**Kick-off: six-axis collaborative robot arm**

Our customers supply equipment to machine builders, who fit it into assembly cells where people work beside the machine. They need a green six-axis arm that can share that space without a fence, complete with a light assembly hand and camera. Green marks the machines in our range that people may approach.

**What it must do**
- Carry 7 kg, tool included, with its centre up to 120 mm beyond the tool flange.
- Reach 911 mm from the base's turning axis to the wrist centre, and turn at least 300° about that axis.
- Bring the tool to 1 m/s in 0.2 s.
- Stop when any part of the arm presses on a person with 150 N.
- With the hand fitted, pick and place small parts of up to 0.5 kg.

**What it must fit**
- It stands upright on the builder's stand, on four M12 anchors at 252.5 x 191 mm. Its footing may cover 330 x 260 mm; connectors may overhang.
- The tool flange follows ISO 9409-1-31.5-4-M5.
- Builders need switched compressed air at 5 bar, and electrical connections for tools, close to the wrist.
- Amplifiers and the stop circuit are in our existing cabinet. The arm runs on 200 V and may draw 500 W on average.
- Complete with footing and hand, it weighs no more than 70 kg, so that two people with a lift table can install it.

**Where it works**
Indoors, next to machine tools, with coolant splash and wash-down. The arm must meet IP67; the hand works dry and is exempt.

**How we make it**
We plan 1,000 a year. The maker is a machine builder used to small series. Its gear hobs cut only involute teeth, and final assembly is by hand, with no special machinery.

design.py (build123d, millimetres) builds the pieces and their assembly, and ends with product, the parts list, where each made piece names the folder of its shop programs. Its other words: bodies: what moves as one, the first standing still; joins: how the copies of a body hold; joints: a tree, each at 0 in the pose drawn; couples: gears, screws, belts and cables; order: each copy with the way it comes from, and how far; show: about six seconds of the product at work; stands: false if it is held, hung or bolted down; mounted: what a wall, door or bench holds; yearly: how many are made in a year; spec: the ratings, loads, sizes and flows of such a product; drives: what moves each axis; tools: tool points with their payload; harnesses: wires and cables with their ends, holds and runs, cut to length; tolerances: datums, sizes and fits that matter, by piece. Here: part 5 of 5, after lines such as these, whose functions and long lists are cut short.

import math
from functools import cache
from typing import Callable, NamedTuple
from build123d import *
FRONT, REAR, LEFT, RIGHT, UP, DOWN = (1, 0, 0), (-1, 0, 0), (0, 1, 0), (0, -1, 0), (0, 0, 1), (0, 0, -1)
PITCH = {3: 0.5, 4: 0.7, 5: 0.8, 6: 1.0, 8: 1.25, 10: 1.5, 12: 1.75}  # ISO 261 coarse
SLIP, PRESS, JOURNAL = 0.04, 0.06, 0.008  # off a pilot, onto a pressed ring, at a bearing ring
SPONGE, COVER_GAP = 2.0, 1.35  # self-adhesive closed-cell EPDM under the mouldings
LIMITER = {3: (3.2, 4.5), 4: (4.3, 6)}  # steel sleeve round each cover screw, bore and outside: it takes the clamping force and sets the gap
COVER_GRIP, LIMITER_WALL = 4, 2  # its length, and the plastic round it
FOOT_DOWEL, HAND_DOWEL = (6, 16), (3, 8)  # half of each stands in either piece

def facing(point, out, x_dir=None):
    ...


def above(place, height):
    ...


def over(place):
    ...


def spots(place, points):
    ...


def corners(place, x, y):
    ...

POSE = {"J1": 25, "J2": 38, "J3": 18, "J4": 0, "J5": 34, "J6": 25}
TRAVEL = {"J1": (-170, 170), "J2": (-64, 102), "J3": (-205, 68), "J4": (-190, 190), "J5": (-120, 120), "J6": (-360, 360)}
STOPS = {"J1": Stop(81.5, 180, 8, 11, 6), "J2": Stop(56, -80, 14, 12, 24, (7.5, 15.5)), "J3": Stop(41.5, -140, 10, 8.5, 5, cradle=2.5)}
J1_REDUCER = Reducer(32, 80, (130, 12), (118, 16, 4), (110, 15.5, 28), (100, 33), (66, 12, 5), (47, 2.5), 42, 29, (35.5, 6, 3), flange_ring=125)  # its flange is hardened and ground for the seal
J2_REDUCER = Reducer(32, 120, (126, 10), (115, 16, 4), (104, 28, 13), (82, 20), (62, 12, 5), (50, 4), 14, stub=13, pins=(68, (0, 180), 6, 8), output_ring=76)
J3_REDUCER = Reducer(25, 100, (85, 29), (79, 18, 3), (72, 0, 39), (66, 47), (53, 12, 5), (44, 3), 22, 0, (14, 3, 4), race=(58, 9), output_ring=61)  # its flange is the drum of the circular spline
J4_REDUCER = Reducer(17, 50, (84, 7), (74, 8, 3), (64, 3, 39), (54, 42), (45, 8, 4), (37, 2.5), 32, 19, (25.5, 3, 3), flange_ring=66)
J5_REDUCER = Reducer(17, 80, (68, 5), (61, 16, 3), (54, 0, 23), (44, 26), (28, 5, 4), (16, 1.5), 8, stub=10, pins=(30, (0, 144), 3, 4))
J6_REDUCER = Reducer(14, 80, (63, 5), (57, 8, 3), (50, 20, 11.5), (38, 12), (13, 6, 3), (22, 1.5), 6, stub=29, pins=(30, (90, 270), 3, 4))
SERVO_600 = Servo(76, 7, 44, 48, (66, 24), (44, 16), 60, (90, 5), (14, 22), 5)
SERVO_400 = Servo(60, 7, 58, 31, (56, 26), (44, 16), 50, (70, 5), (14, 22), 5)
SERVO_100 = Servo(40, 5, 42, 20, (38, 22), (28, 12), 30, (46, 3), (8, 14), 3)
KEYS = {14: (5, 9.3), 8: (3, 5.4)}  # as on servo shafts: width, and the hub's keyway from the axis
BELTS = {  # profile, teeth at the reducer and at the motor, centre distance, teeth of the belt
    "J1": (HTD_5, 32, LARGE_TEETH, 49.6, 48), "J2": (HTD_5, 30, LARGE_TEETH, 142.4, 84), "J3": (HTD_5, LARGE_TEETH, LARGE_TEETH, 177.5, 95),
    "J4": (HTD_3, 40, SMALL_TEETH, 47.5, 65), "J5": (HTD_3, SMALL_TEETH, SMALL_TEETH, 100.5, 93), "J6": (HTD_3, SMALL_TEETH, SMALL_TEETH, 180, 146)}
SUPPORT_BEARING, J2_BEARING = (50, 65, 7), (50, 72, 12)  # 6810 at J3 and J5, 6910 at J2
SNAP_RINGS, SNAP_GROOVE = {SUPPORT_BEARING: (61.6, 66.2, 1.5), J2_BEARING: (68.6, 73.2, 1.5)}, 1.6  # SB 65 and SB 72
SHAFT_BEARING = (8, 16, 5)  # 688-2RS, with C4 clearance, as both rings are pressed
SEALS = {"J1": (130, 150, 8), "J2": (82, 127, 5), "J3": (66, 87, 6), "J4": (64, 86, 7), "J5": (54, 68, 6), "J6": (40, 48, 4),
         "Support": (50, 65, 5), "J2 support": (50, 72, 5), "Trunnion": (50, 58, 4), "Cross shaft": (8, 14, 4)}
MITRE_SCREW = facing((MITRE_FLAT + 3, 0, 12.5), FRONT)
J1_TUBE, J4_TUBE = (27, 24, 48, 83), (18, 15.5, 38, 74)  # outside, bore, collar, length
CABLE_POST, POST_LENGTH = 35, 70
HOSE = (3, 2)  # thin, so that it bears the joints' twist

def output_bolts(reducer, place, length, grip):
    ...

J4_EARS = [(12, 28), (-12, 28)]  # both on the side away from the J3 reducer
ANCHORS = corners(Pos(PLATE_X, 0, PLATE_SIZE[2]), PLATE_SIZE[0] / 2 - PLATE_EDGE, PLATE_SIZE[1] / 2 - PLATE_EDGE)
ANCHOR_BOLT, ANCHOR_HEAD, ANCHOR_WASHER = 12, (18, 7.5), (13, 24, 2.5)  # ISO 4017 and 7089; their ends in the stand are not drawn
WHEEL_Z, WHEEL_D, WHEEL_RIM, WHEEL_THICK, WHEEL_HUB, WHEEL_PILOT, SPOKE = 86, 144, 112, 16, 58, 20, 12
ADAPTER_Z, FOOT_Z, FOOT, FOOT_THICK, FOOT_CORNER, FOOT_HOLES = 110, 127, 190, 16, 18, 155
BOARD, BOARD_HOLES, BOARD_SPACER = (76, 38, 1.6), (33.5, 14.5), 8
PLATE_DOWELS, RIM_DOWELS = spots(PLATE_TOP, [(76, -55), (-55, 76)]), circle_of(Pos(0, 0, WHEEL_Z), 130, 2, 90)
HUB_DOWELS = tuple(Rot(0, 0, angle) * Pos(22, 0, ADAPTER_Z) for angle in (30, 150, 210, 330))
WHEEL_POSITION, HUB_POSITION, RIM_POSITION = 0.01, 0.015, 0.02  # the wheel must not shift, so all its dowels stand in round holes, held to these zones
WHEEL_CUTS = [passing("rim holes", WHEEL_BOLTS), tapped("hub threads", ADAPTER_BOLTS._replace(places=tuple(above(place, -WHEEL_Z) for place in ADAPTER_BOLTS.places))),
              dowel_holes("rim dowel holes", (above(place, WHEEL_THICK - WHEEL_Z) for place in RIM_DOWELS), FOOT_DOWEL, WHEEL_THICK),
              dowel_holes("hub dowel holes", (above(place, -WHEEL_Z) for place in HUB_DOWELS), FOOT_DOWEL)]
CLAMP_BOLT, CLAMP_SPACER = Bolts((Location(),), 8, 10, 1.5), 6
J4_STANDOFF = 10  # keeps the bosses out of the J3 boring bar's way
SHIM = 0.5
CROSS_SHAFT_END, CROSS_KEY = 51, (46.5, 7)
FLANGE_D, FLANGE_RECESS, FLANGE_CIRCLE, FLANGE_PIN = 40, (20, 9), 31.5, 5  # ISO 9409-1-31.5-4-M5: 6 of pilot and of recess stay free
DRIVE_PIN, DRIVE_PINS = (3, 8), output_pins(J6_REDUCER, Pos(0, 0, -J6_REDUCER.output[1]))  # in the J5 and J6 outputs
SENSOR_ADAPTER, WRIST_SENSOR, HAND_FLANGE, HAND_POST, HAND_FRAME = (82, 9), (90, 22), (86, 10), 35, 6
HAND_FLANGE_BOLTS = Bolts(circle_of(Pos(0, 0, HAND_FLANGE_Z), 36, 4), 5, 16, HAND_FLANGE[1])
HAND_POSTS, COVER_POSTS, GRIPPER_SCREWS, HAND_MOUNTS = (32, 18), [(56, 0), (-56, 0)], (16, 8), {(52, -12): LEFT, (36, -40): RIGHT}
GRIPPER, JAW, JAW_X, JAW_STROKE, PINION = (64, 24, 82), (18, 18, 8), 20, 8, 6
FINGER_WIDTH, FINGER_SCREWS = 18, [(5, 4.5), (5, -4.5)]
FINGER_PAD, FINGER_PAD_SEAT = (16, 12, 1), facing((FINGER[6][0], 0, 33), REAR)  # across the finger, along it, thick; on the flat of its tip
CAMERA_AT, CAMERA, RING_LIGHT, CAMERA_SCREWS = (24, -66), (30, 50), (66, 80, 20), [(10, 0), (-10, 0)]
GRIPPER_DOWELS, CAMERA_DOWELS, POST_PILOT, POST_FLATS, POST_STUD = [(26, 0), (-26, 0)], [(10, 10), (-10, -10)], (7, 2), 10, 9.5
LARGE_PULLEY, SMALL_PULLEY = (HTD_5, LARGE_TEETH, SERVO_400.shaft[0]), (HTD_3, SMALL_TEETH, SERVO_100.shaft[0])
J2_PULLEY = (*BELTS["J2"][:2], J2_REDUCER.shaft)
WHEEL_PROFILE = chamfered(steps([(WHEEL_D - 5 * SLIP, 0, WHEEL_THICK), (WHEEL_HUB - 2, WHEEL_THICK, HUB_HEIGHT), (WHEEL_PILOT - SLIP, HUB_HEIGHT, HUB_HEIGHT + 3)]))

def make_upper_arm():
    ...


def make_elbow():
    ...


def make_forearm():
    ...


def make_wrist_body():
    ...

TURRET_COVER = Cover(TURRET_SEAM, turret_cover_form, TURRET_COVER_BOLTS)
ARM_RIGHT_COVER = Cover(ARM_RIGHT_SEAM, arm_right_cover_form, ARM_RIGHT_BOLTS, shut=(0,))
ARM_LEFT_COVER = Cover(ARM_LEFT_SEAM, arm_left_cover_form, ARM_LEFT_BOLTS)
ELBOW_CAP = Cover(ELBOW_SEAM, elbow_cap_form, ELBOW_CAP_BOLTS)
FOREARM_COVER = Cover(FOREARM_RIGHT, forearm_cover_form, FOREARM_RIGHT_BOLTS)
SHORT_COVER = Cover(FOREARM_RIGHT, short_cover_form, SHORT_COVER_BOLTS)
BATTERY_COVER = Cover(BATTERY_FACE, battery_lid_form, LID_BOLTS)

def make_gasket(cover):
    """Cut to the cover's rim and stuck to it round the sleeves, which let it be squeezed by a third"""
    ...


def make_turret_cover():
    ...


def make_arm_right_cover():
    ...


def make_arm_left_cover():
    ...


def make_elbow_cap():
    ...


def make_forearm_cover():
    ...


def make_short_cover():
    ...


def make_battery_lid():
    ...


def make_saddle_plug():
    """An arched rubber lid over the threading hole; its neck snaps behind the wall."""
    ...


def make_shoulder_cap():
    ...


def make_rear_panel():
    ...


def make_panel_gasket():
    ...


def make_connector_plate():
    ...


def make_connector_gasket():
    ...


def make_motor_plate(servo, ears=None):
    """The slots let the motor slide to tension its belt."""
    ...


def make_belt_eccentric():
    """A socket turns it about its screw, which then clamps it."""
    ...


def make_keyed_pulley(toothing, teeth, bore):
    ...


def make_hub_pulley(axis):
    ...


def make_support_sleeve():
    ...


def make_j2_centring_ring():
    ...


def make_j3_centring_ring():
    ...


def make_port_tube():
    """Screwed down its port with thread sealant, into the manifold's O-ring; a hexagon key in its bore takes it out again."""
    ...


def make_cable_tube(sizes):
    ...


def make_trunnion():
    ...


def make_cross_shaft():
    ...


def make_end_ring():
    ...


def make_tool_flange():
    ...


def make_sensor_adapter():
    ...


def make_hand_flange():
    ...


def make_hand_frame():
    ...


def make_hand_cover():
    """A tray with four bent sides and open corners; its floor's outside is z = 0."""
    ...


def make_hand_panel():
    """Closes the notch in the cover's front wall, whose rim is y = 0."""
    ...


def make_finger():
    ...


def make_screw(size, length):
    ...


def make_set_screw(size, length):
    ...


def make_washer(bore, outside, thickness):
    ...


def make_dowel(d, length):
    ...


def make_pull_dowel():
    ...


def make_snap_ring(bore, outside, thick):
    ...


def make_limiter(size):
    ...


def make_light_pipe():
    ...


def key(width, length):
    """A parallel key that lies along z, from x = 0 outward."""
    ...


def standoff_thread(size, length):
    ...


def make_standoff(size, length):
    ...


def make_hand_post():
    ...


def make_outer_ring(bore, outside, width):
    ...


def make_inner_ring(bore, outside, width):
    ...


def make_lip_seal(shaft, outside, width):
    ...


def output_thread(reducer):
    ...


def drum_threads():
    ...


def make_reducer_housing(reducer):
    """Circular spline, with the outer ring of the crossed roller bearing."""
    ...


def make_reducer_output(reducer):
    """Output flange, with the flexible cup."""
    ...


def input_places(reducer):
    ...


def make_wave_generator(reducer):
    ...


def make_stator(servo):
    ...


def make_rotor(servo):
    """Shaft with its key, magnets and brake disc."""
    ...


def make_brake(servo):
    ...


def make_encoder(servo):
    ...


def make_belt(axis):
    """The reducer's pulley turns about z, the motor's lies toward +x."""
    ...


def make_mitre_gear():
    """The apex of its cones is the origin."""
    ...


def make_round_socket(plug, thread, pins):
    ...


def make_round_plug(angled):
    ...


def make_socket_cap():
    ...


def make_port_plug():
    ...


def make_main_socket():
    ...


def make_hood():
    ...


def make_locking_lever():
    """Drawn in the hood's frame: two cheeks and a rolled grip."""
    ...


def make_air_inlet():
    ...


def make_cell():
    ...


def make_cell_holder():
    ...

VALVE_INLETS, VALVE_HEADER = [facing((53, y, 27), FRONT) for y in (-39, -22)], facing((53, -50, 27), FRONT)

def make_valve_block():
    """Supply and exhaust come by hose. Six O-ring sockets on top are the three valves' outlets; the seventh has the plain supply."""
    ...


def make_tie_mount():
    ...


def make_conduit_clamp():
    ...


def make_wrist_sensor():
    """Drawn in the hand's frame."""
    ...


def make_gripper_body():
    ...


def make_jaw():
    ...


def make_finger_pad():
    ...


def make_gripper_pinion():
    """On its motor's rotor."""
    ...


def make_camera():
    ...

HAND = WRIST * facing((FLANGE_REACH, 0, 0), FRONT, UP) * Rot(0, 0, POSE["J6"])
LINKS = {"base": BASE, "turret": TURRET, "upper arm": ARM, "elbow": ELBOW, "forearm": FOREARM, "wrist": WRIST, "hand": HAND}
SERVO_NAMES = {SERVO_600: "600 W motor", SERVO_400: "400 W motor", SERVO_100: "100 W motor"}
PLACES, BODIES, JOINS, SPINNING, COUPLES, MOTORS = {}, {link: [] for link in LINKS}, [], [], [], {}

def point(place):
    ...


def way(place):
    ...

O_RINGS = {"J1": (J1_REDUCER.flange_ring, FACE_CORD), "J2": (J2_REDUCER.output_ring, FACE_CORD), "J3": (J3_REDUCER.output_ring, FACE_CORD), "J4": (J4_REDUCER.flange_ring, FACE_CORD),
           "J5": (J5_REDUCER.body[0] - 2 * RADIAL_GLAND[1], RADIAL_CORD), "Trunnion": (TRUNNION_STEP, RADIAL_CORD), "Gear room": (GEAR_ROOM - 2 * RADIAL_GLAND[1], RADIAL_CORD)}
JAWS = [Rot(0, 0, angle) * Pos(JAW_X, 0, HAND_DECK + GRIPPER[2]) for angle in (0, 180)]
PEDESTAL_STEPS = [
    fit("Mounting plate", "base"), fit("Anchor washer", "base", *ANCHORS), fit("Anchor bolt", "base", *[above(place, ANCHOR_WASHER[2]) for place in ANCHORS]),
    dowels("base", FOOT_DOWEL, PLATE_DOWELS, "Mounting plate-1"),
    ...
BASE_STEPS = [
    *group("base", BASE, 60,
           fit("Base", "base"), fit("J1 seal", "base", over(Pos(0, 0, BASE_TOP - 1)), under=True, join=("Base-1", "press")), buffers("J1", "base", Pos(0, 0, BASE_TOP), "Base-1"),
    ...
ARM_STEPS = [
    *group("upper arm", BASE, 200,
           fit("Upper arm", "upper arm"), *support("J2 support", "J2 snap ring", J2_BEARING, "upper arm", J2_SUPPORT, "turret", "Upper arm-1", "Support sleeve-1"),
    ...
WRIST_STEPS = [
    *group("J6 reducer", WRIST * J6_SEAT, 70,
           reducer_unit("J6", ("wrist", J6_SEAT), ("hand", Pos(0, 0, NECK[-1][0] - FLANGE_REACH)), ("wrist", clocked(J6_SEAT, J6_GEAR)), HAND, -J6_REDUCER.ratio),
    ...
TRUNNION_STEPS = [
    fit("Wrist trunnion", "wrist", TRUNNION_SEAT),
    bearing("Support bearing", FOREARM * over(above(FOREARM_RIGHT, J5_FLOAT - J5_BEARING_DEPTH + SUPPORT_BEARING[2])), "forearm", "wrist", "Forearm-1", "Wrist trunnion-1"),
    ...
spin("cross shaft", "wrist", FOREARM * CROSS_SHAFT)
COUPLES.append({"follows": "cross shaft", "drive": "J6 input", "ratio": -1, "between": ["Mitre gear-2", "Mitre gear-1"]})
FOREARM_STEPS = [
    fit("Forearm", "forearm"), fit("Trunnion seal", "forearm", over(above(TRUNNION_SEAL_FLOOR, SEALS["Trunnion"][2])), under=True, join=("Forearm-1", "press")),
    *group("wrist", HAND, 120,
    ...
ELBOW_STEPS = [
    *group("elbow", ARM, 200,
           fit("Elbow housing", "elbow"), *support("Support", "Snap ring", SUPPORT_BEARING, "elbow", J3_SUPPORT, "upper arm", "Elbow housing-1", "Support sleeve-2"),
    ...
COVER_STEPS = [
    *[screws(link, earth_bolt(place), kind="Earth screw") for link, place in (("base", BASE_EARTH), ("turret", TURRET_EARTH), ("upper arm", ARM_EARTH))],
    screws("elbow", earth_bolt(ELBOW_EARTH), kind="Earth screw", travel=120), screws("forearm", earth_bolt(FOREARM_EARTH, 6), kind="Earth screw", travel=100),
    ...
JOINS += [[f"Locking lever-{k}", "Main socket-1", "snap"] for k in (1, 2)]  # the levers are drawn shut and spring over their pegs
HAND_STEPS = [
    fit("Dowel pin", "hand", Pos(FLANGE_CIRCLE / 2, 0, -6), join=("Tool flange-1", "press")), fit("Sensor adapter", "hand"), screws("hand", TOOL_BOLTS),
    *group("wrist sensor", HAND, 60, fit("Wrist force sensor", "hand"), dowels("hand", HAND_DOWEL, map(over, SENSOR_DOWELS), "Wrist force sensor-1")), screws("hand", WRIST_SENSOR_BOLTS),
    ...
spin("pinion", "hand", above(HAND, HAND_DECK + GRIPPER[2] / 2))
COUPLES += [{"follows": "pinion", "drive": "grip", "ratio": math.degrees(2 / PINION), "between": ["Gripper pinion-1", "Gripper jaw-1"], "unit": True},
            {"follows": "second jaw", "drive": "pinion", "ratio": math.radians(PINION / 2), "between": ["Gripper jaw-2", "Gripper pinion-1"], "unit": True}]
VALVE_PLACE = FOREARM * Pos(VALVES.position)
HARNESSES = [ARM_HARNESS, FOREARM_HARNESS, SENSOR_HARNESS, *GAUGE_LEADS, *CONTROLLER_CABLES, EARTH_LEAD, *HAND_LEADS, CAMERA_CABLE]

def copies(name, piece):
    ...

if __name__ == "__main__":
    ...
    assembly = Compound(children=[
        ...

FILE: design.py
        *copies("J1 wave generator", make_wave_generator(J1_REDUCER)),  # J1 wave generator
        *copies("J1 pulley", make_hub_pulley("J1")),  # J1 pulley
        *copies("400 W motor stator", make_stator(SERVO_400)),  # 400 W motor stator
        *copies("400 W motor brake", make_brake(SERVO_400)),  # 400 W motor brake
        *copies("400 W motor encoder", make_encoder(SERVO_400)),  # 400 W motor encoder
        *copies("400 W motor rotor", make_rotor(SERVO_400)),  # 400 W motor rotor
        *copies("400 W motor plate", make_motor_plate(SERVO_400)),  # 400 W motor plate
        *copies("Large pulley", make_keyed_pulley(*LARGE_PULLEY)),  # Large pulley
        *copies("J1 belt", make_belt("J1")),  # J1 belt
        *copies("Motor standoff", make_standoff(4, J4_STANDOFF)),  # Motor standoff
        *copies("Cable post", make_standoff(4, CABLE_POST)),  # Cable post
        *copies("Long cable post", make_standoff(4, POST_LENGTH)),  # Long cable post
        *copies("Tie mount", make_tie_mount()),  # Tie mount
        *copies("Panel gasket", make_panel_gasket()),  # Panel gasket
        *copies("Cell holder", make_cell_holder()),  # Cell holder
        *copies("Upper arm", make_upper_arm()),  # Upper arm
        *copies("J2 snap ring", make_snap_ring(*SNAP_RINGS[J2_BEARING])),  # J2 snap ring
        *copies("J2 support bearing outer ring", make_outer_ring(*J2_BEARING)),  # J2 support bearing outer ring
        *copies("J2 support bearing inner ring", make_inner_ring(*J2_BEARING)),  # J2 support bearing inner ring
        *copies("J2 support seal", make_lip_seal(*SEALS["J2 support"])),  # J2 support seal
        *copies("Snap ring", make_snap_ring(*SNAP_RINGS[SUPPORT_BEARING])),  # Snap ring
        *copies("Support bearing outer ring", make_outer_ring(*SUPPORT_BEARING)),  # Support bearing outer ring
        *copies("Support bearing inner ring", make_inner_ring(*SUPPORT_BEARING)),  # Support bearing inner ring
        *copies("Support seal", make_lip_seal(*SEALS["Support"])),  # Support seal
        *copies("J2 reducer housing", make_reducer_housing(J2_REDUCER)),  # J2 reducer housing
        *copies("J2 reducer output", make_reducer_output(J2_REDUCER)),  # J2 reducer output

        *copies("J2 wave generator", make_wave_generator(J2_REDUCER)),  # J2 wave generator
        *copies("J2 pulley", make_keyed_pulley(*J2_PULLEY)),  # J2 pulley
        *copies("J2 seal", make_lip_seal(*SEALS["J2"])),  # J2 seal
        *copies("600 W motor stator", make_stator(SERVO_600)),  # 600 W motor stator
        *copies("600 W motor brake", make_brake(SERVO_600)),  # 600 W motor brake
        *copies("600 W motor encoder", make_encoder(SERVO_600)),  # 600 W motor encoder
        *copies("600 W motor rotor", make_rotor(SERVO_600)),  # 600 W motor rotor
        *copies("600 W motor plate", make_motor_plate(SERVO_600)),  # 600 W motor plate
        *copies("Belt eccentric", make_belt_eccentric()),  # Belt eccentric
        *copies("J2 belt", make_belt("J2")),  # J2 belt
        *copies("Support sleeve", make_support_sleeve()),  # Support sleeve
        *copies("J2 centring ring", make_j2_centring_ring()),  # J2 centring ring
        *copies("Pull dowel", make_pull_dowel()),  # Pull dowel
        *copies("Shoulder cap", make_shoulder_cap()),  # Shoulder cap
        *copies("Port plug", make_port_plug()),  # Port plug
        *copies("J6 reducer housing", make_reducer_housing(J6_REDUCER)),  # J6 reducer housing
        *copies("J6 reducer output", make_reducer_output(J6_REDUCER)),  # J6 reducer output
        *copies("J6 wave generator", make_wave_generator(J6_REDUCER)),  # J6 wave generator
        *copies("Mitre gear", make_mitre_gear()),  # Mitre gear
        *copies("Drive pin", make_dowel(*DRIVE_PIN)),  # Drive pin
        *copies("Tool flange", make_tool_flange()),  # Tool flange
        *copies("End ring", make_end_ring()),  # End ring
        *copies("J6 seal", make_lip_seal(*SEALS["J6"])),  # J6 seal
        *copies("Wrist trunnion", make_trunnion()),  # Wrist trunnion
        *copies("Shaft bearing outer ring", make_outer_ring(*SHAFT_BEARING)),  # Shaft bearing outer ring
        *copies("Shaft bearing inner ring", make_inner_ring(*SHAFT_BEARING)),  # Shaft bearing inner ring
        *copies("Cross shaft", make_cross_shaft()),  # Cross shaft
        *copies("Cross shaft seal", make_lip_seal(*SEALS["Cross shaft"])),  # Cross shaft seal
        *copies("Shim ring", make_washer(8, 11, SHIM)),  # Shim ring
        *copies("Parallel key", key(KEYS[8][0], CROSS_KEY[1])),  # Parallel key
        *copies("Small pulley", make_keyed_pulley(*SMALL_PULLEY)),  # Small pulley
        *copies("Forearm", make_forearm()),  # Forearm
        *copies("Wrist body", make_wrist_body()),  # Wrist body
        *copies("J5 seal", make_lip_seal(*SEALS["J5"])),  # J5 seal
        *copies("Trunnion seal", make_lip_seal(*SEALS["Trunnion"])),  # Trunnion seal
        *copies("J5 reducer housing", make_reducer_housing(J5_REDUCER)),  # J5 reducer housing
        *copies("J5 reducer output", make_reducer_output(J5_REDUCER)),  # J5 reducer output
        *copies("J5 wave generator", make_wave_generator(J5_REDUCER)),  # J5 wave generator
        *copies("Valve block", make_valve_block()),  # Valve block
        *copies("Port tube", make_port_tube()),  # Port tube
        *copies("100 W motor stator", make_stator(SERVO_100)),  # 100 W motor stator
        *copies("100 W motor brake", make_brake(SERVO_100)),  # 100 W motor brake
        *copies("100 W motor encoder", make_encoder(SERVO_100)),  # 100 W motor encoder
        *copies("100 W motor rotor", make_rotor(SERVO_100)),  # 100 W motor rotor
        *copies("100 W motor plate", make_motor_plate(SERVO_100)),  # 100 W motor plate
        *copies("J4 motor plate", make_motor_plate(SERVO_100, J4_EARS)),  # J4 motor plate
        *copies("J5 belt", make_belt("J5")),  # J5 belt
        *copies("J6 belt", make_belt("J6")),  # J6 belt
        *copies("J4 cable tube", make_cable_tube(J4_TUBE)),  # J4 cable tube
        *copies("J4 reducer housing", make_reducer_housing(J4_REDUCER)),  # J4 reducer housing
        *copies("J4 reducer output", make_reducer_output(J4_REDUCER)),  # J4 reducer output
        *copies("J4 wave generator", make_wave_generator(J4_REDUCER)),  # J4 wave generator
        *copies("Connector gasket", make_connector_gasket()),  # Connector gasket
        *copies("Elbow housing", make_elbow()),  # Elbow housing
        *copies("J4 seal", make_lip_seal(*SEALS["J4"])),  # J4 seal
        *copies("J4 pulley", make_hub_pulley("J4")),  # J4 pulley
        *copies("J4 belt", make_belt("J4")),  # J4 belt
        *copies("J3 reducer housing", make_reducer_housing(J3_REDUCER)),  # J3 reducer housing
        *copies("J3 reducer output", make_reducer_output(J3_REDUCER)),  # J3 reducer output
        *copies("J3 wave generator", make_wave_generator(J3_REDUCER)),  # J3 wave generator
        *copies("J3 seal", make_lip_seal(*SEALS["J3"])),  # J3 seal
        *copies("J3 centring ring", make_j3_centring_ring()),  # J3 centring ring
        *copies("J3 pulley", make_hub_pulley("J3")),  # J3 pulley
        *copies("J3 belt", make_belt("J3")),  # J3 belt
        *copies("Connector plate", make_connector_plate()),  # Connector plate
        *copies("M8 socket", make_round_socket(8, 10, 4)),  # M8 socket
        *copies("Rear panel", make_rear_panel()),  # Rear panel
        *copies("Main socket", make_main_socket()),  # Main socket
        *copies("Air inlet", make_air_inlet()),  # Air inlet
        *copies("Cell", make_cell()),  # Cell
        *copies("Battery lid gasket", make_gasket(BATTERY_COVER)),  # Battery lid gasket
        *copies("Battery lid", make_battery_lid()),  # Battery lid
        *copies("Saddle plug", make_saddle_plug()),  # Saddle plug
        *copies("Sealing washer", make_washer(LIMITER[4][1], 13, SPONGE)),  # Sealing washer
        *copies("Cover sleeve M3", make_limiter(3)),  # Cover sleeve M3
        *copies("Cover sleeve M4", make_limiter(4)),  # Cover sleeve M4
        *copies("Arm right cover gasket", make_gasket(ARM_RIGHT_COVER)),  # Arm right cover gasket
        *copies("Arm right cover", make_arm_right_cover()),  # Arm right cover
        *copies("Turret cover gasket", make_gasket(TURRET_COVER)),  # Turret cover gasket
        *copies("Turret cover", make_turret_cover()),  # Turret cover
        *copies("Arm left cover gasket", make_gasket(ARM_LEFT_COVER)),  # Arm left cover gasket
        *copies("Arm left cover", make_arm_left_cover()),  # Arm left cover
        *copies("Elbow cap gasket", make_gasket(ELBOW_CAP)),  # Elbow cap gasket
        *copies("Elbow cap", make_elbow_cap()),  # Elbow cap
        *copies("Forearm cover gasket", make_gasket(FOREARM_COVER)),  # Forearm cover gasket
        *copies("Forearm cover", make_forearm_cover()),  # Forearm cover
        *copies("Short cover gasket", make_gasket(SHORT_COVER)),  # Short cover gasket
        *copies("Short cover", make_short_cover()),  # Short cover
        *copies("Sensor plug", make_round_plug(False)),  # Sensor plug
        *copies("Main plug", make_hood()),  # Main plug
        *copies("Locking lever", make_locking_lever()),  # Locking lever
        *copies("Dowel pin", make_dowel(FLANGE_PIN, 12)),  # Dowel pin
        *copies("Dowel 3x8", make_dowel(*HAND_DOWEL)),  # Dowel 3x8
        *copies("Sensor adapter", make_sensor_adapter()),  # Sensor adapter
        *copies("Wrist force sensor", make_wrist_sensor()),  # Wrist force sensor
        *copies("Hand flange", make_hand_flange()),  # Hand flange
        *copies("Hand post", make_hand_post()),  # Hand post
        *copies("Hand frame", make_hand_frame()),  # Hand frame
        *copies("Gripper body", make_gripper_body()),  # Gripper body
        *copies("Gripper pinion", make_gripper_pinion()),  # Gripper pinion
        *copies("Gripper jaw", make_jaw()),  # Gripper jaw
        *copies("Camera", make_camera()),  # Camera
        *copies("Cover post", make_standoff(4, POST_LENGTH)),  # Cover post
        *copies("Hand cover", make_hand_cover()),  # Hand cover
        *copies("Hand panel", make_hand_panel()),  # Hand panel
        *copies("Light pipe", make_light_pipe()),  # Light pipe
        *copies("Finger", make_finger()),  # Finger
        *copies("Finger pad", make_finger_pad()),  # Finger pad
        *copies("Socket cap", make_socket_cap()),  # Socket cap
        *copies("Angled plug", make_round_plug(True)),  # Angled plug
        *copies("Conduit clamp", make_conduit_clamp()),  # Conduit clamp
        *copies("Clamp spacer", make_washer(8.4, 16, CLAMP_SPACER)),  # Clamp spacer
        *copies("Set screw M3x3", make_set_screw(3, 3)),  # Set screw M3x3
        *copies("Set screw M3x5", make_set_screw(3, 5)),  # Set screw M3x5
        *copies("Set screw M5x5", make_set_screw(5, 5)),  # Set screw M5x5
        *copies("Plated screw M3x5", make_screw(3, 5)),  # Plated screw M3x5
        *copies("Screw M3x8", make_screw(3, 8)),  # Screw M3x8
        *copies("Cover screw M3x8", make_screw(3, 8)),  # Cover screw M3x8
        *copies("Screw M3x10", make_screw(3, 10)),  # Screw M3x10
        *copies("Screw M3x12", make_screw(3, 12)),  # Screw M3x12
        *copies("Screw M3x14", make_screw(3, 14)),  # Screw M3x14
        *copies("Screw M3x20", make_screw(3, 20)),  # Screw M3x20
        *copies("Screw M3x25", make_screw(3, 25)),  # Screw M3x25
        *copies("Screw M3x30", make_screw(3, 30)),  # Screw M3x30
        *copies("Earth screw M4x6", make_screw(4, 6)),  # Earth screw M4x6
        *copies("Screw M4x8", make_screw(4, 8)),  # Screw M4x8
        *copies("Earth screw M4x8", make_screw(4, 8)),  # Earth screw M4x8
        *copies("Screw M4x10", make_screw(4, 10)),  # Screw M4x10
        *copies("Cover screw M4x10", make_screw(4, 10)),  # Cover screw M4x10
        *copies("Screw M4x12", make_screw(4, 12)),  # Screw M4x12
        *copies("Cover screw M4x12", make_screw(4, 12)),  # Cover screw M4x12
        *copies("Plated screw M4x12", make_screw(4, 12)),  # Plated screw M4x12
        *copies("Screw M4x20", make_screw(4, 20)),  # Screw M4x20
        *copies("Screw M4x35", make_screw(4, 35)),  # Screw M4x35
        *copies("Screw M5x10", make_screw(5, 10)),  # Screw M5x10
        *copies("Screw M5x12", make_screw(5, 12)),  # Screw M5x12
        *copies("Screw M5x16", make_screw(5, 16)),  # Screw M5x16
        *copies("Screw M5x30", make_screw(5, 30)),  # Screw M5x30
        *copies("Screw M6x25", make_screw(6, 25)),  # Screw M6x25
        *copies("Screw M8x10", make_screw(8, 10)),  # Screw M8x10
        *copies("Screw M8x12", make_screw(8, 12)),  # Screw M8x12
        *copies("Screw M8x16", make_screw(8, 16)),  # Screw M8x16
        *copies("Screw M8x20", make_screw(8, 20)),  # Screw M8x20
        *copies("Screw M10x30", make_screw(10, 30)),  # Screw M10x30
        *copies("Screw M10x35", make_screw(10, 35)),  # Screw M10x35
    ])

# ================================================================ the product
GREEN, GREY, BLACK = "#7dba1e paint", "#57524c paint", "black anodised"


def made(material, finish, *names):
    return {name: {"folder": name.lower().replace(" ", "_"), "material": material, "finish": finish} for name in names}


def bought(name, material, finish, grams, *threads):
    return {"bought": name, "material": material, "finish": finish, "grams": grams, **({"threads": list(threads)} if threads else {})}


def thread(d, start, end, pitch=None, male=False):
    return {"male": male, "d": d, "pitch": pitch or PITCH[d], "from": [0, 0, start], "to": [0, 0, end]}


def threads_at(places, d, depth, pitch=None):
    return [{**thread(d, 0, 0, pitch), "from": point(place), "to": point(above(place, -depth))} for place in places]


def standoff(size, length, grams):
    return bought(f"hexagon standoff M{size} x {length}, male and female", "steel", "zinc steel", grams, thread(size, 0, -size - 1, male=True), thread(size, length, length - standoff_thread(size, length)))


def reducer_pieces(axis, reducer, torque, grams, more=""):
    name = f"built-in strain wave reducer unit {reducer.size}, {reducer.ratio} to 1, {torque} N m, crossed roller output{more}" + f", bore {reducer.bore}" * bool(reducer.bore)
    out = output_bolts(reducer, Location(), 0, 0)
    shaft = threads_at(input_places(reducer), reducer.input_screws[2], 8) if reducer.input_screws else []
    return {f"{axis} reducer housing": bought(name, "alloy steel", "grey steel", grams[0], *threads_at(*drum_threads()) * (reducer is J3_REDUCER)),
            f"{axis} reducer output": bought(name, "bearing steel", "bright steel", grams[1], *threads_at(out.places, out.size, output_thread(reducer))),
            f"{axis} wave generator": bought(name, "alloy steel", "bright steel", grams[2], *shaft)}


def servo_pieces(servo, torque, grams):
    name = f"built-in AC servo {SERVO_NAMES[servo]} 200 V, {torque} N m, 6000 rpm, with 24 V spring brake and absolute encoder"
    parts = (("stator", "steel", "black paint"), ("rotor", "steel", "bright steel"), ("brake", "steel", "zinc steel"), ("encoder", "PBT", "#c8201e plastic"))
    return {f"{SERVO_NAMES[servo]} {part}": bought(name, material, finish, mass) for (part, material, finish), mass in zip(parts, grams)}


def true_positions(zone, *rounds):
    """Holes and pilots that are finished and measured to a close position: diameter, and places at their mouths or ends."""
    return {"features": [{"at": point(above(place, -2)), "d": d, "position": zone} for d, places in rounds for place in places]}


COVERS = ("Turret cover", "Arm right cover", "Arm left cover", "Elbow cap", "Forearm cover", "Short cover")
GRIPPER_NAME = "parallel gripper with servo motor 24 V 0.5 A, rack and pinion, 140 N, 8 mm a jaw"
MAIN_INSERT = "modular frame with earth terminal, 36 crimp contacts 400 V 10 A and 42 signal contacts"
HOOD_NAME = f"heavy-duty hood, size 10B, two locking levers, two glands, {MAIN_INSERT}"
PIECES = {
    **made("mild steel S235", "zinc steel", "600 W motor plate", "400 W motor plate", "100 W motor plate", "J4 motor plate"),
    **made("aluminium 5052-H32", "aluminium", "Board carrier", "Sensor lid"), **made("TPU", "#d9a520 plastic", *[f"{axis} buffer" for axis in STOPS]),
    **made("alloy steel 42CrMo4", "zinc steel", "J2 stop peg", "J3 stop peg"), **made("cast iron", "nickel", "Mounting plate"),
    **made("cast iron", GREY, "Sensor housing"), **made("mild steel S235", GREY, "Adapter"), **made("alloy steel 42CrMo4", "bright steel", "Sensor wheel", "Cross shaft"),
    **made("FR4", "green plastic", "Sensor board"),
    **made("aluminium A356", GREY, "Base"), **made("aluminium A356", GREEN, "Turret", "Upper arm", "Elbow housing", "Forearm", "Wrist body"),
    **made("PC-ABS", GREEN, *COVERS), **made("PC-ABS", GREY, "Battery lid"),
    **made("foam", "#4a7414 rubber", *[f"{name} gasket" for name in COVERS]), **made("foam", "black rubber", "Battery lid gasket"),
    **made("rubber NBR", "black rubber", "Panel gasket", "Connector gasket"), **made("rubber NBR", "#7dba1e rubber", "Saddle plug"), **made("brass C360", "brass", "Port tube"),
    **made("aluminium 6061-T6", GREEN, "Shoulder cap", "Connector plate"), **made("mild steel S235", GREY, "Rear panel"),
    **made("aluminium 6061-T6", "aluminium", "Hand flange", "Finger"),
    **made("aluminium 6061-T6", "dark grey anodised", "Wrist trunnion", "Large pulley", "Small pulley", "J1 pulley", "J2 pulley", "J3 pulley", "J4 pulley"),
    **made("steel C45", "bright steel", "Support sleeve", "J2 centring ring", "J3 centring ring"), **made("steel C45", "blackened steel", "End ring", "Tool flange", "Belt eccentric"),
    **made("acetal (POM)", "white plastic", "J1 cable tube", "J4 cable tube"),
    **made("aluminium 6061-T6", BLACK, "Sensor adapter", "Hand frame", "Hand panel"), **made("aluminium 5052-H32", "#8a7950 paint", "Hand cover"),
    **reducer_pieces("J1", J1_REDUCER, 118, (1690, 790, 550), " for 450 N m of tilt"),
    **reducer_pieces("J2", J2_REDUCER, 178, (1580, 560, 420), ", high-torque type"), **reducer_pieces("J3", J3_REDUCER, 87, (760, 380, 320), ", high-torque type"),
    **reducer_pieces("J4", J4_REDUCER, 21, (630, 160, 220)), **reducer_pieces("J5", J5_REDUCER, 22, (240, 120, 60)), **reducer_pieces("J6", J6_REDUCER, 10, (325, 95, 55)),
    **servo_pieces(SERVO_600, 1.9, (1100, 520, 490, 60)), **servo_pieces(SERVO_400, 1.27, (890, 365, 350, 60)), **servo_pieces(SERVO_100, 0.32, (320, 110, 135, 25)),
    **{f"{axis} belt": {**bought(f"timing belt round-tooth {form.pitch} mm, {form.width} wide, endless, {form.pitch * teeth} long, {teeth} teeth", "rubber", "black rubber",
                                 round(form.pitch ** 2 * form.width * teeth / 1500)), "flexible": True} for axis, (form, *_, teeth) in BELTS.items()},
    **{f"{name} seal": bought("rotary shaft seal {} x {} x {}, nbr".format(*size), "rubber", "black rubber", round((size[1] ** 2 - size[0] ** 2) * size[2] / 900)) for name, size in SEALS.items()},
    **{name: {"bought": "ISO4762 " + name.split()[-1], "finish": finish}
       for kind, finish in (("Screw", "blackened steel"), ("Cover screw", GREEN), ("Earth screw", "zinc steel"), ("Plated screw", "zinc steel"))
       for name in PLACES if name.startswith(kind)},
    "Support bearing outer ring": bought("thin section bearing 50 x 65 x 7, radial, sealed, 6.1 kN", "bearing steel", "ground steel", 30),
    "Support bearing inner ring": bought("thin section bearing 50 x 65 x 7, radial, sealed, 6.1 kN", "bearing steel", "ground steel", 21),
    **{f"J2 support bearing {ring} ring": bought("deep groove ball bearing 6910-2RS, 50 x 72 x 12, sealed, 11.7 kN at rest", "bearing steel", "ground steel", grams) for ring, grams in (("outer", 78), ("inner", 55))},
    **{f"Shaft bearing {ring} ring": bought("deep groove ball bearing 688-2RS, 8 x 16 x 5, sealed, clearance C4, 1.25 kN", "bearing steel", "ground steel", grams) for ring, grams in (("outer", 2.6), ("inner", 1.3))},
    "Snap ring": {**bought("snap ring SB 65 for a bore, circlip without lugs", "spring steel", "blackened steel", 5), "flexible": True},
    "J2 snap ring": {**bought("snap ring SB 72 for a bore, circlip without lugs", "spring steel", "blackened steel", 6), "flexible": True},
    **{f"{name} O-ring": {"bought": "ORING {:g}x{:g}".format(*size), "material": "rubber NBR"} for name, size in O_RINGS.items()},
    **{f"Cover sleeve M{size}": bought(f"compression limiter {bore} x {outside} x {COVER_GRIP}, knurled", "steel", "zinc steel", round((outside ** 2 - bore ** 2) / 40, 2)) for size, (bore, outside) in LIMITER.items()},
    "Anchor bolt": bought(f"hexagon anchor bolt M{ANCHOR_BOLT}, class 8.8, its length to suit the stand", "steel", "zinc steel", 50), "Anchor washer": {"bought": f"ISO7089 M{ANCHOR_BOLT}", "finish": "zinc steel"},
    "Mitre gear": bought("mitre gear, module 0.8, 20 teeth, hardened, bore 6 with a flat", "steel", "blackened steel", 9, *threads_at([above(MITRE_SCREW, 0.5)], 3, 3)),
    "Set screw M3x5": {"bought": "ISO4026 M3x5"}, "Set screw M3x3": {"bought": "ISO4026 M3x3"}, "Set screw M5x5": {"bought": "ISO4026 M5x5"},
    "Stop pin": bought("hardened dowel pin ISO 8734 8 m6 x 30", "stainless steel 420", "ground steel", 11.7),
    "Dowel 6x16": bought("hardened dowel pin ISO 8734 6 m6 x 16", "steel", "ground steel", 3.5), "Dowel 3x8": {"bought": "ISO2338 3x8"},
    "Pull dowel": bought("hardened pull dowel ISO 8735 6 m6 x 32, tapped M4", "steel", "ground steel", 6.5),
    "Light pipe": bought("press-in light pipe 5 x 16, for the gripper's status lamp", "PC", "#3fe08c plastic", 0.4),
    "Dowel pin": {"bought": "ISO2338 5x12"}, "Drive pin": {"bought": "ISO2338 3x8"}, "Cell": {"bought": "CELL AA"},
    "Shim ring": bought("shim ring DIN 988 8 x 11 x 0.5", "steel", "bright steel", 0.2), "Parallel key": bought("parallel key DIN 6885 A 3 x 3 x 7", "steel", "bright steel", 0.4),
    "Board spacer": standoff(3, BOARD_SPACER, 1.5), "Motor standoff": standoff(4, J4_STANDOFF, 3), "Cable post": standoff(4, CABLE_POST, 11),
    "Long cable post": standoff(4, POST_LENGTH, 23), "Cover post": standoff(4, POST_LENGTH, 23),
    "Hand post": bought(f"hexagon standoff M5 x {HAND_POST}, male and female, with a {POST_PILOT[0]} g6 pilot at each end", "steel", "zinc steel", 24,
                        thread(5, -POST_PILOT[1], -POST_STUD, male=True), thread(5, HAND_POST + POST_PILOT[1], HAND_POST + POST_PILOT[1] - 15)),
    "Strain gauge": bought("foil strain gauge, a shear and a bending half bridge, 1000 ohm", "polyimide", "#c8862a plastic", 0.1),
    "M12 socket": bought("circular panel socket M12 A, 8 pins, 30 V, 1 A, with a JST GH header behind", "brass", "nickel", 20, thread(16, 0, -8, 1.5, True), thread(12, 10, 3, 1)),
    "M8 socket": bought("circular panel socket M8 A, 4 pins, 30 V, 1 A, with a JST GH header behind", "brass", "nickel", 7, thread(10, 0, -8, 0.75, True), thread(8, 10, 3, 1)),
    "Socket cap": bought("screw cap for an M8 socket", "PA6", "light grey plastic", 1, thread(8, 0, -5, 1, True)),
    "Angled plug": bought("circular cable plug M12 A, 8 pins, angled, screened", "brass", "nickel", 35, thread(12, 0, -6, 1, True)),
    "Sensor plug": bought("circular cable plug M12 A, 8 pins, straight, screened", "brass", "nickel", 30, thread(12, 0, -6, 1, True)),
    "Main socket": bought(f"heavy-duty bulkhead socket, size 10B, gasket, {MAIN_INSERT}", "aluminium", "#8c8a84 paint", 190),
    "Main plug": bought(HOOD_NAME, "aluminium", "#8c8a84 paint", 340), "Locking lever": bought(HOOD_NAME, "spring steel", "bright steel", 20),
    "Air inlet": bought(f"push-in bulkhead fitting for {HOSE[0]} mm tube, M12 x 1", "brass", "nickel", 14, thread(12, 0, -12, 1, True)),
    "Port plug": bought("blanking plug M5 with seal", "steel", "nickel", 1.5, thread(5, 0, -4, male=True)),
    "Cell holder": bought("battery holder 4 x AA, 6 V, with spring contacts, 0.5 A resettable fuse and a JST PH header", "PP", "black plastic", 16),
    "Valve block": bought(f"manifold with three 5/2 solenoid valves 24 V 1 W, a JST PH header, two push-in ports for {HOSE[0]} mm tube and seven O-ring sockets", "aluminium", "light grey plastic", 135),
    "Foam ring": bought("closed-cell EPDM foam ring 146 x 153 x 3", "foam", "black rubber", 0.8),
    "Sealing washer": bought("closed-cell EPDM foam washer 6 x 13 x 2", "foam", "black rubber", 0.1),
    "Tie mount": bought("screw-on cable tie mount M4", "PA6", "white plastic", 0.6),
    "Conduit clamp": bought("P-clamp 16 mm for M8", "PA6", "black plastic", 3), "Clamp spacer": bought("spacer sleeve 8.4 x 16 x 6", "steel", "blackened steel", 7),
    "Wrist force sensor": bought("six-axis force sensor 24 V, measures 150 N and 12 N m, bears 1500 N and 120 N m", "aluminium", BLACK, 380, *threads_at(HAND_FLANGE_BOLTS.places, 5, 8)),
    "Gripper body": bought(GRIPPER_NAME, "aluminium", BLACK, 260, *threads_at(corners(over(Location()), *GRIPPER_SCREWS), 4, 8)),
    "Gripper pinion": bought(GRIPPER_NAME, "steel", "bright steel", 40),
    "Finger pad": bought("self-adhesive nitrile rubber pad {} x {} x {}".format(*FINGER_PAD), "rubber NBR", "black rubber", 0.2),
    "Gripper jaw": bought(GRIPPER_NAME, "steel", "bright steel", 25, *threads_at(spots(Pos(0, 0, JAW[2]), FINGER_SCREWS), 3, 6.5)),
    "Camera": bought("industrial camera 24 V 4 W with lens and ring light", "aluminium", BLACK, 230, *threads_at(spots(over(Location()), CAMERA_SCREWS), 4, 8))}

TOLERANCES = {
    "Sensor wheel": true_positions(WHEEL_POSITION, *[(row.d, row.places) for row in WHEEL_CUTS if row.kind == "ream"], (WHEEL_PILOT - SLIP, [Pos(0, 0, max(z for _, z in WHEEL_PROFILE))])),
    "Sensor housing": true_positions(RIM_POSITION, (FOOT_DOWEL[0], RIM_DOWELS)),
    "Adapter": true_positions(HUB_POSITION, (FOOT_DOWEL[0], map(over, HUB_DOWELS)), (WHEEL_PILOT, [over(Pos(0, 0, ADAPTER_Z))]))}

# Rated: at most the lower of the reducer's rating and three quarters of what motor and ratio give. Peak: the controller's limit, at most the reducer's repeated peak.
# Stretched out with 7 kg and the hand, J2 holds 167 and J3 65 N m; reaching 1 m/s in 0.2 s takes about 85 and 35 N m more.
# The wrist's 17 N m keep the centre of a full load within 240 of the wrist centre.
AXES = {  # the link that it moves, its direction there, rated and peak N m, degrees a second
    "J1": ("turret", UP, 101, 200, 250), "J2": ("upper arm", LEFT, 178, 353, 240), "J3": ("elbow", LEFT, 87, 157, 280),
    "J4": ("forearm", FRONT, 17, 44, 450), "J5": ("wrist", LEFT, 17, 43, 450), "J6": ("hand", UP, 10, 30, 450)}

product = {
    "name": "Collaborative robot arm, six axes, 7 kg, 911 mm",
    "yearly": 1000,
    "pieces": PIECES,
    "bodies": BODIES,
    "joins": JOINS,
    "joints": [
        *[{"name": axis, "type": "hinge", "on": carrier, "moves": link, "at": point(LINKS[link]), "axis": way(LINKS[link] * facing((0, 0, 0), direction)),
           "range": [end - POSE[axis] for end in TRAVEL[axis]]} for carrier, (axis, (link, direction, *_)) in zip(LINKS, AXES.items())],
        *[{"name": name, "type": "slide", "on": "hand", "moves": f"jaw {k + 1}", "at": point(HAND * JAWS[k]), "axis": way(HAND * JAWS[k] * facing((0, 0, 0), REAR)), "range": [0, JAW_STROKE]}
          for k, name in enumerate(("grip", "second jaw"))],
        *SPINNING],
    "couples": COUPLES,
    "drives": [
        *[{"joint": axis, "by": [MOTORS[axis][2][0], MOTORS[axis][2][3]], "rated": rated, "peak": peak, "speed": speed, "brake": True, **({"with": "J5"} if axis == "J6" else {})}
          for axis, (_, _, rated, peak, speed) in AXES.items()],
        {"joint": "grip", "by": ["Gripper body-1", "Gripper pinion-1"], "rated": 70, "peak": 140, "speed": 40}],
    "tools": [{"on": "Tool flange-1", "at": point(HAND), "payload_kg": 7}],
    "order": [*PEDESTAL_STEPS, *BASE_STEPS, *ARM_STEPS, *ELBOW_STEPS, *COVER_STEPS, *HAND_STEPS],
    "harnesses": HARNESSES,
    "tolerances": TOLERANCES,
    "show": [
        {"move": {"J1": -50, "J2": -14, "J3": 10, "J5": 4, "J6": -50}, "seconds": 1.2},
        {"move": {"J2": -2, "J3": 14, "J5": -12}, "seconds": 0.6},
        {"move": {"grip": JAW_STROKE}, "seconds": 0.3},
        {"move": {"J1": -25, "J2": -28, "J3": -12, "J4": 70, "J5": 26, "J6": 90}, "seconds": 1.5},
        {"move": {"J1": 0, "J2": -8, "J3": -2, "J4": 0, "J5": 10, "J6": 0}, "seconds": 1.5},
        {"move": {"J2": 0, "J3": 0, "J5": 0}, "seconds": 0.6},
        {"move": {"grip": 0}, "seconds": 0.3}],
    "stands": False,
    "mounted": ["Mounting plate-1", *[f"Anchor bolt-{k + 1}" for k in range(len(ANCHORS))]],
    "spec": {"grams": 57000, "volts": 200, "watts": 500, "ip": 67, "mates": [["Tool flange-1", "PCD 31.5"]],
             "flows": [{"of": "air", "bar": 5, "bore": 2, "in": point(above(PLACES["Air inlet"][0], 12)), "out": point(above(VALVE_PLACE * VALVE_INLETS[0], -4))}]},
}
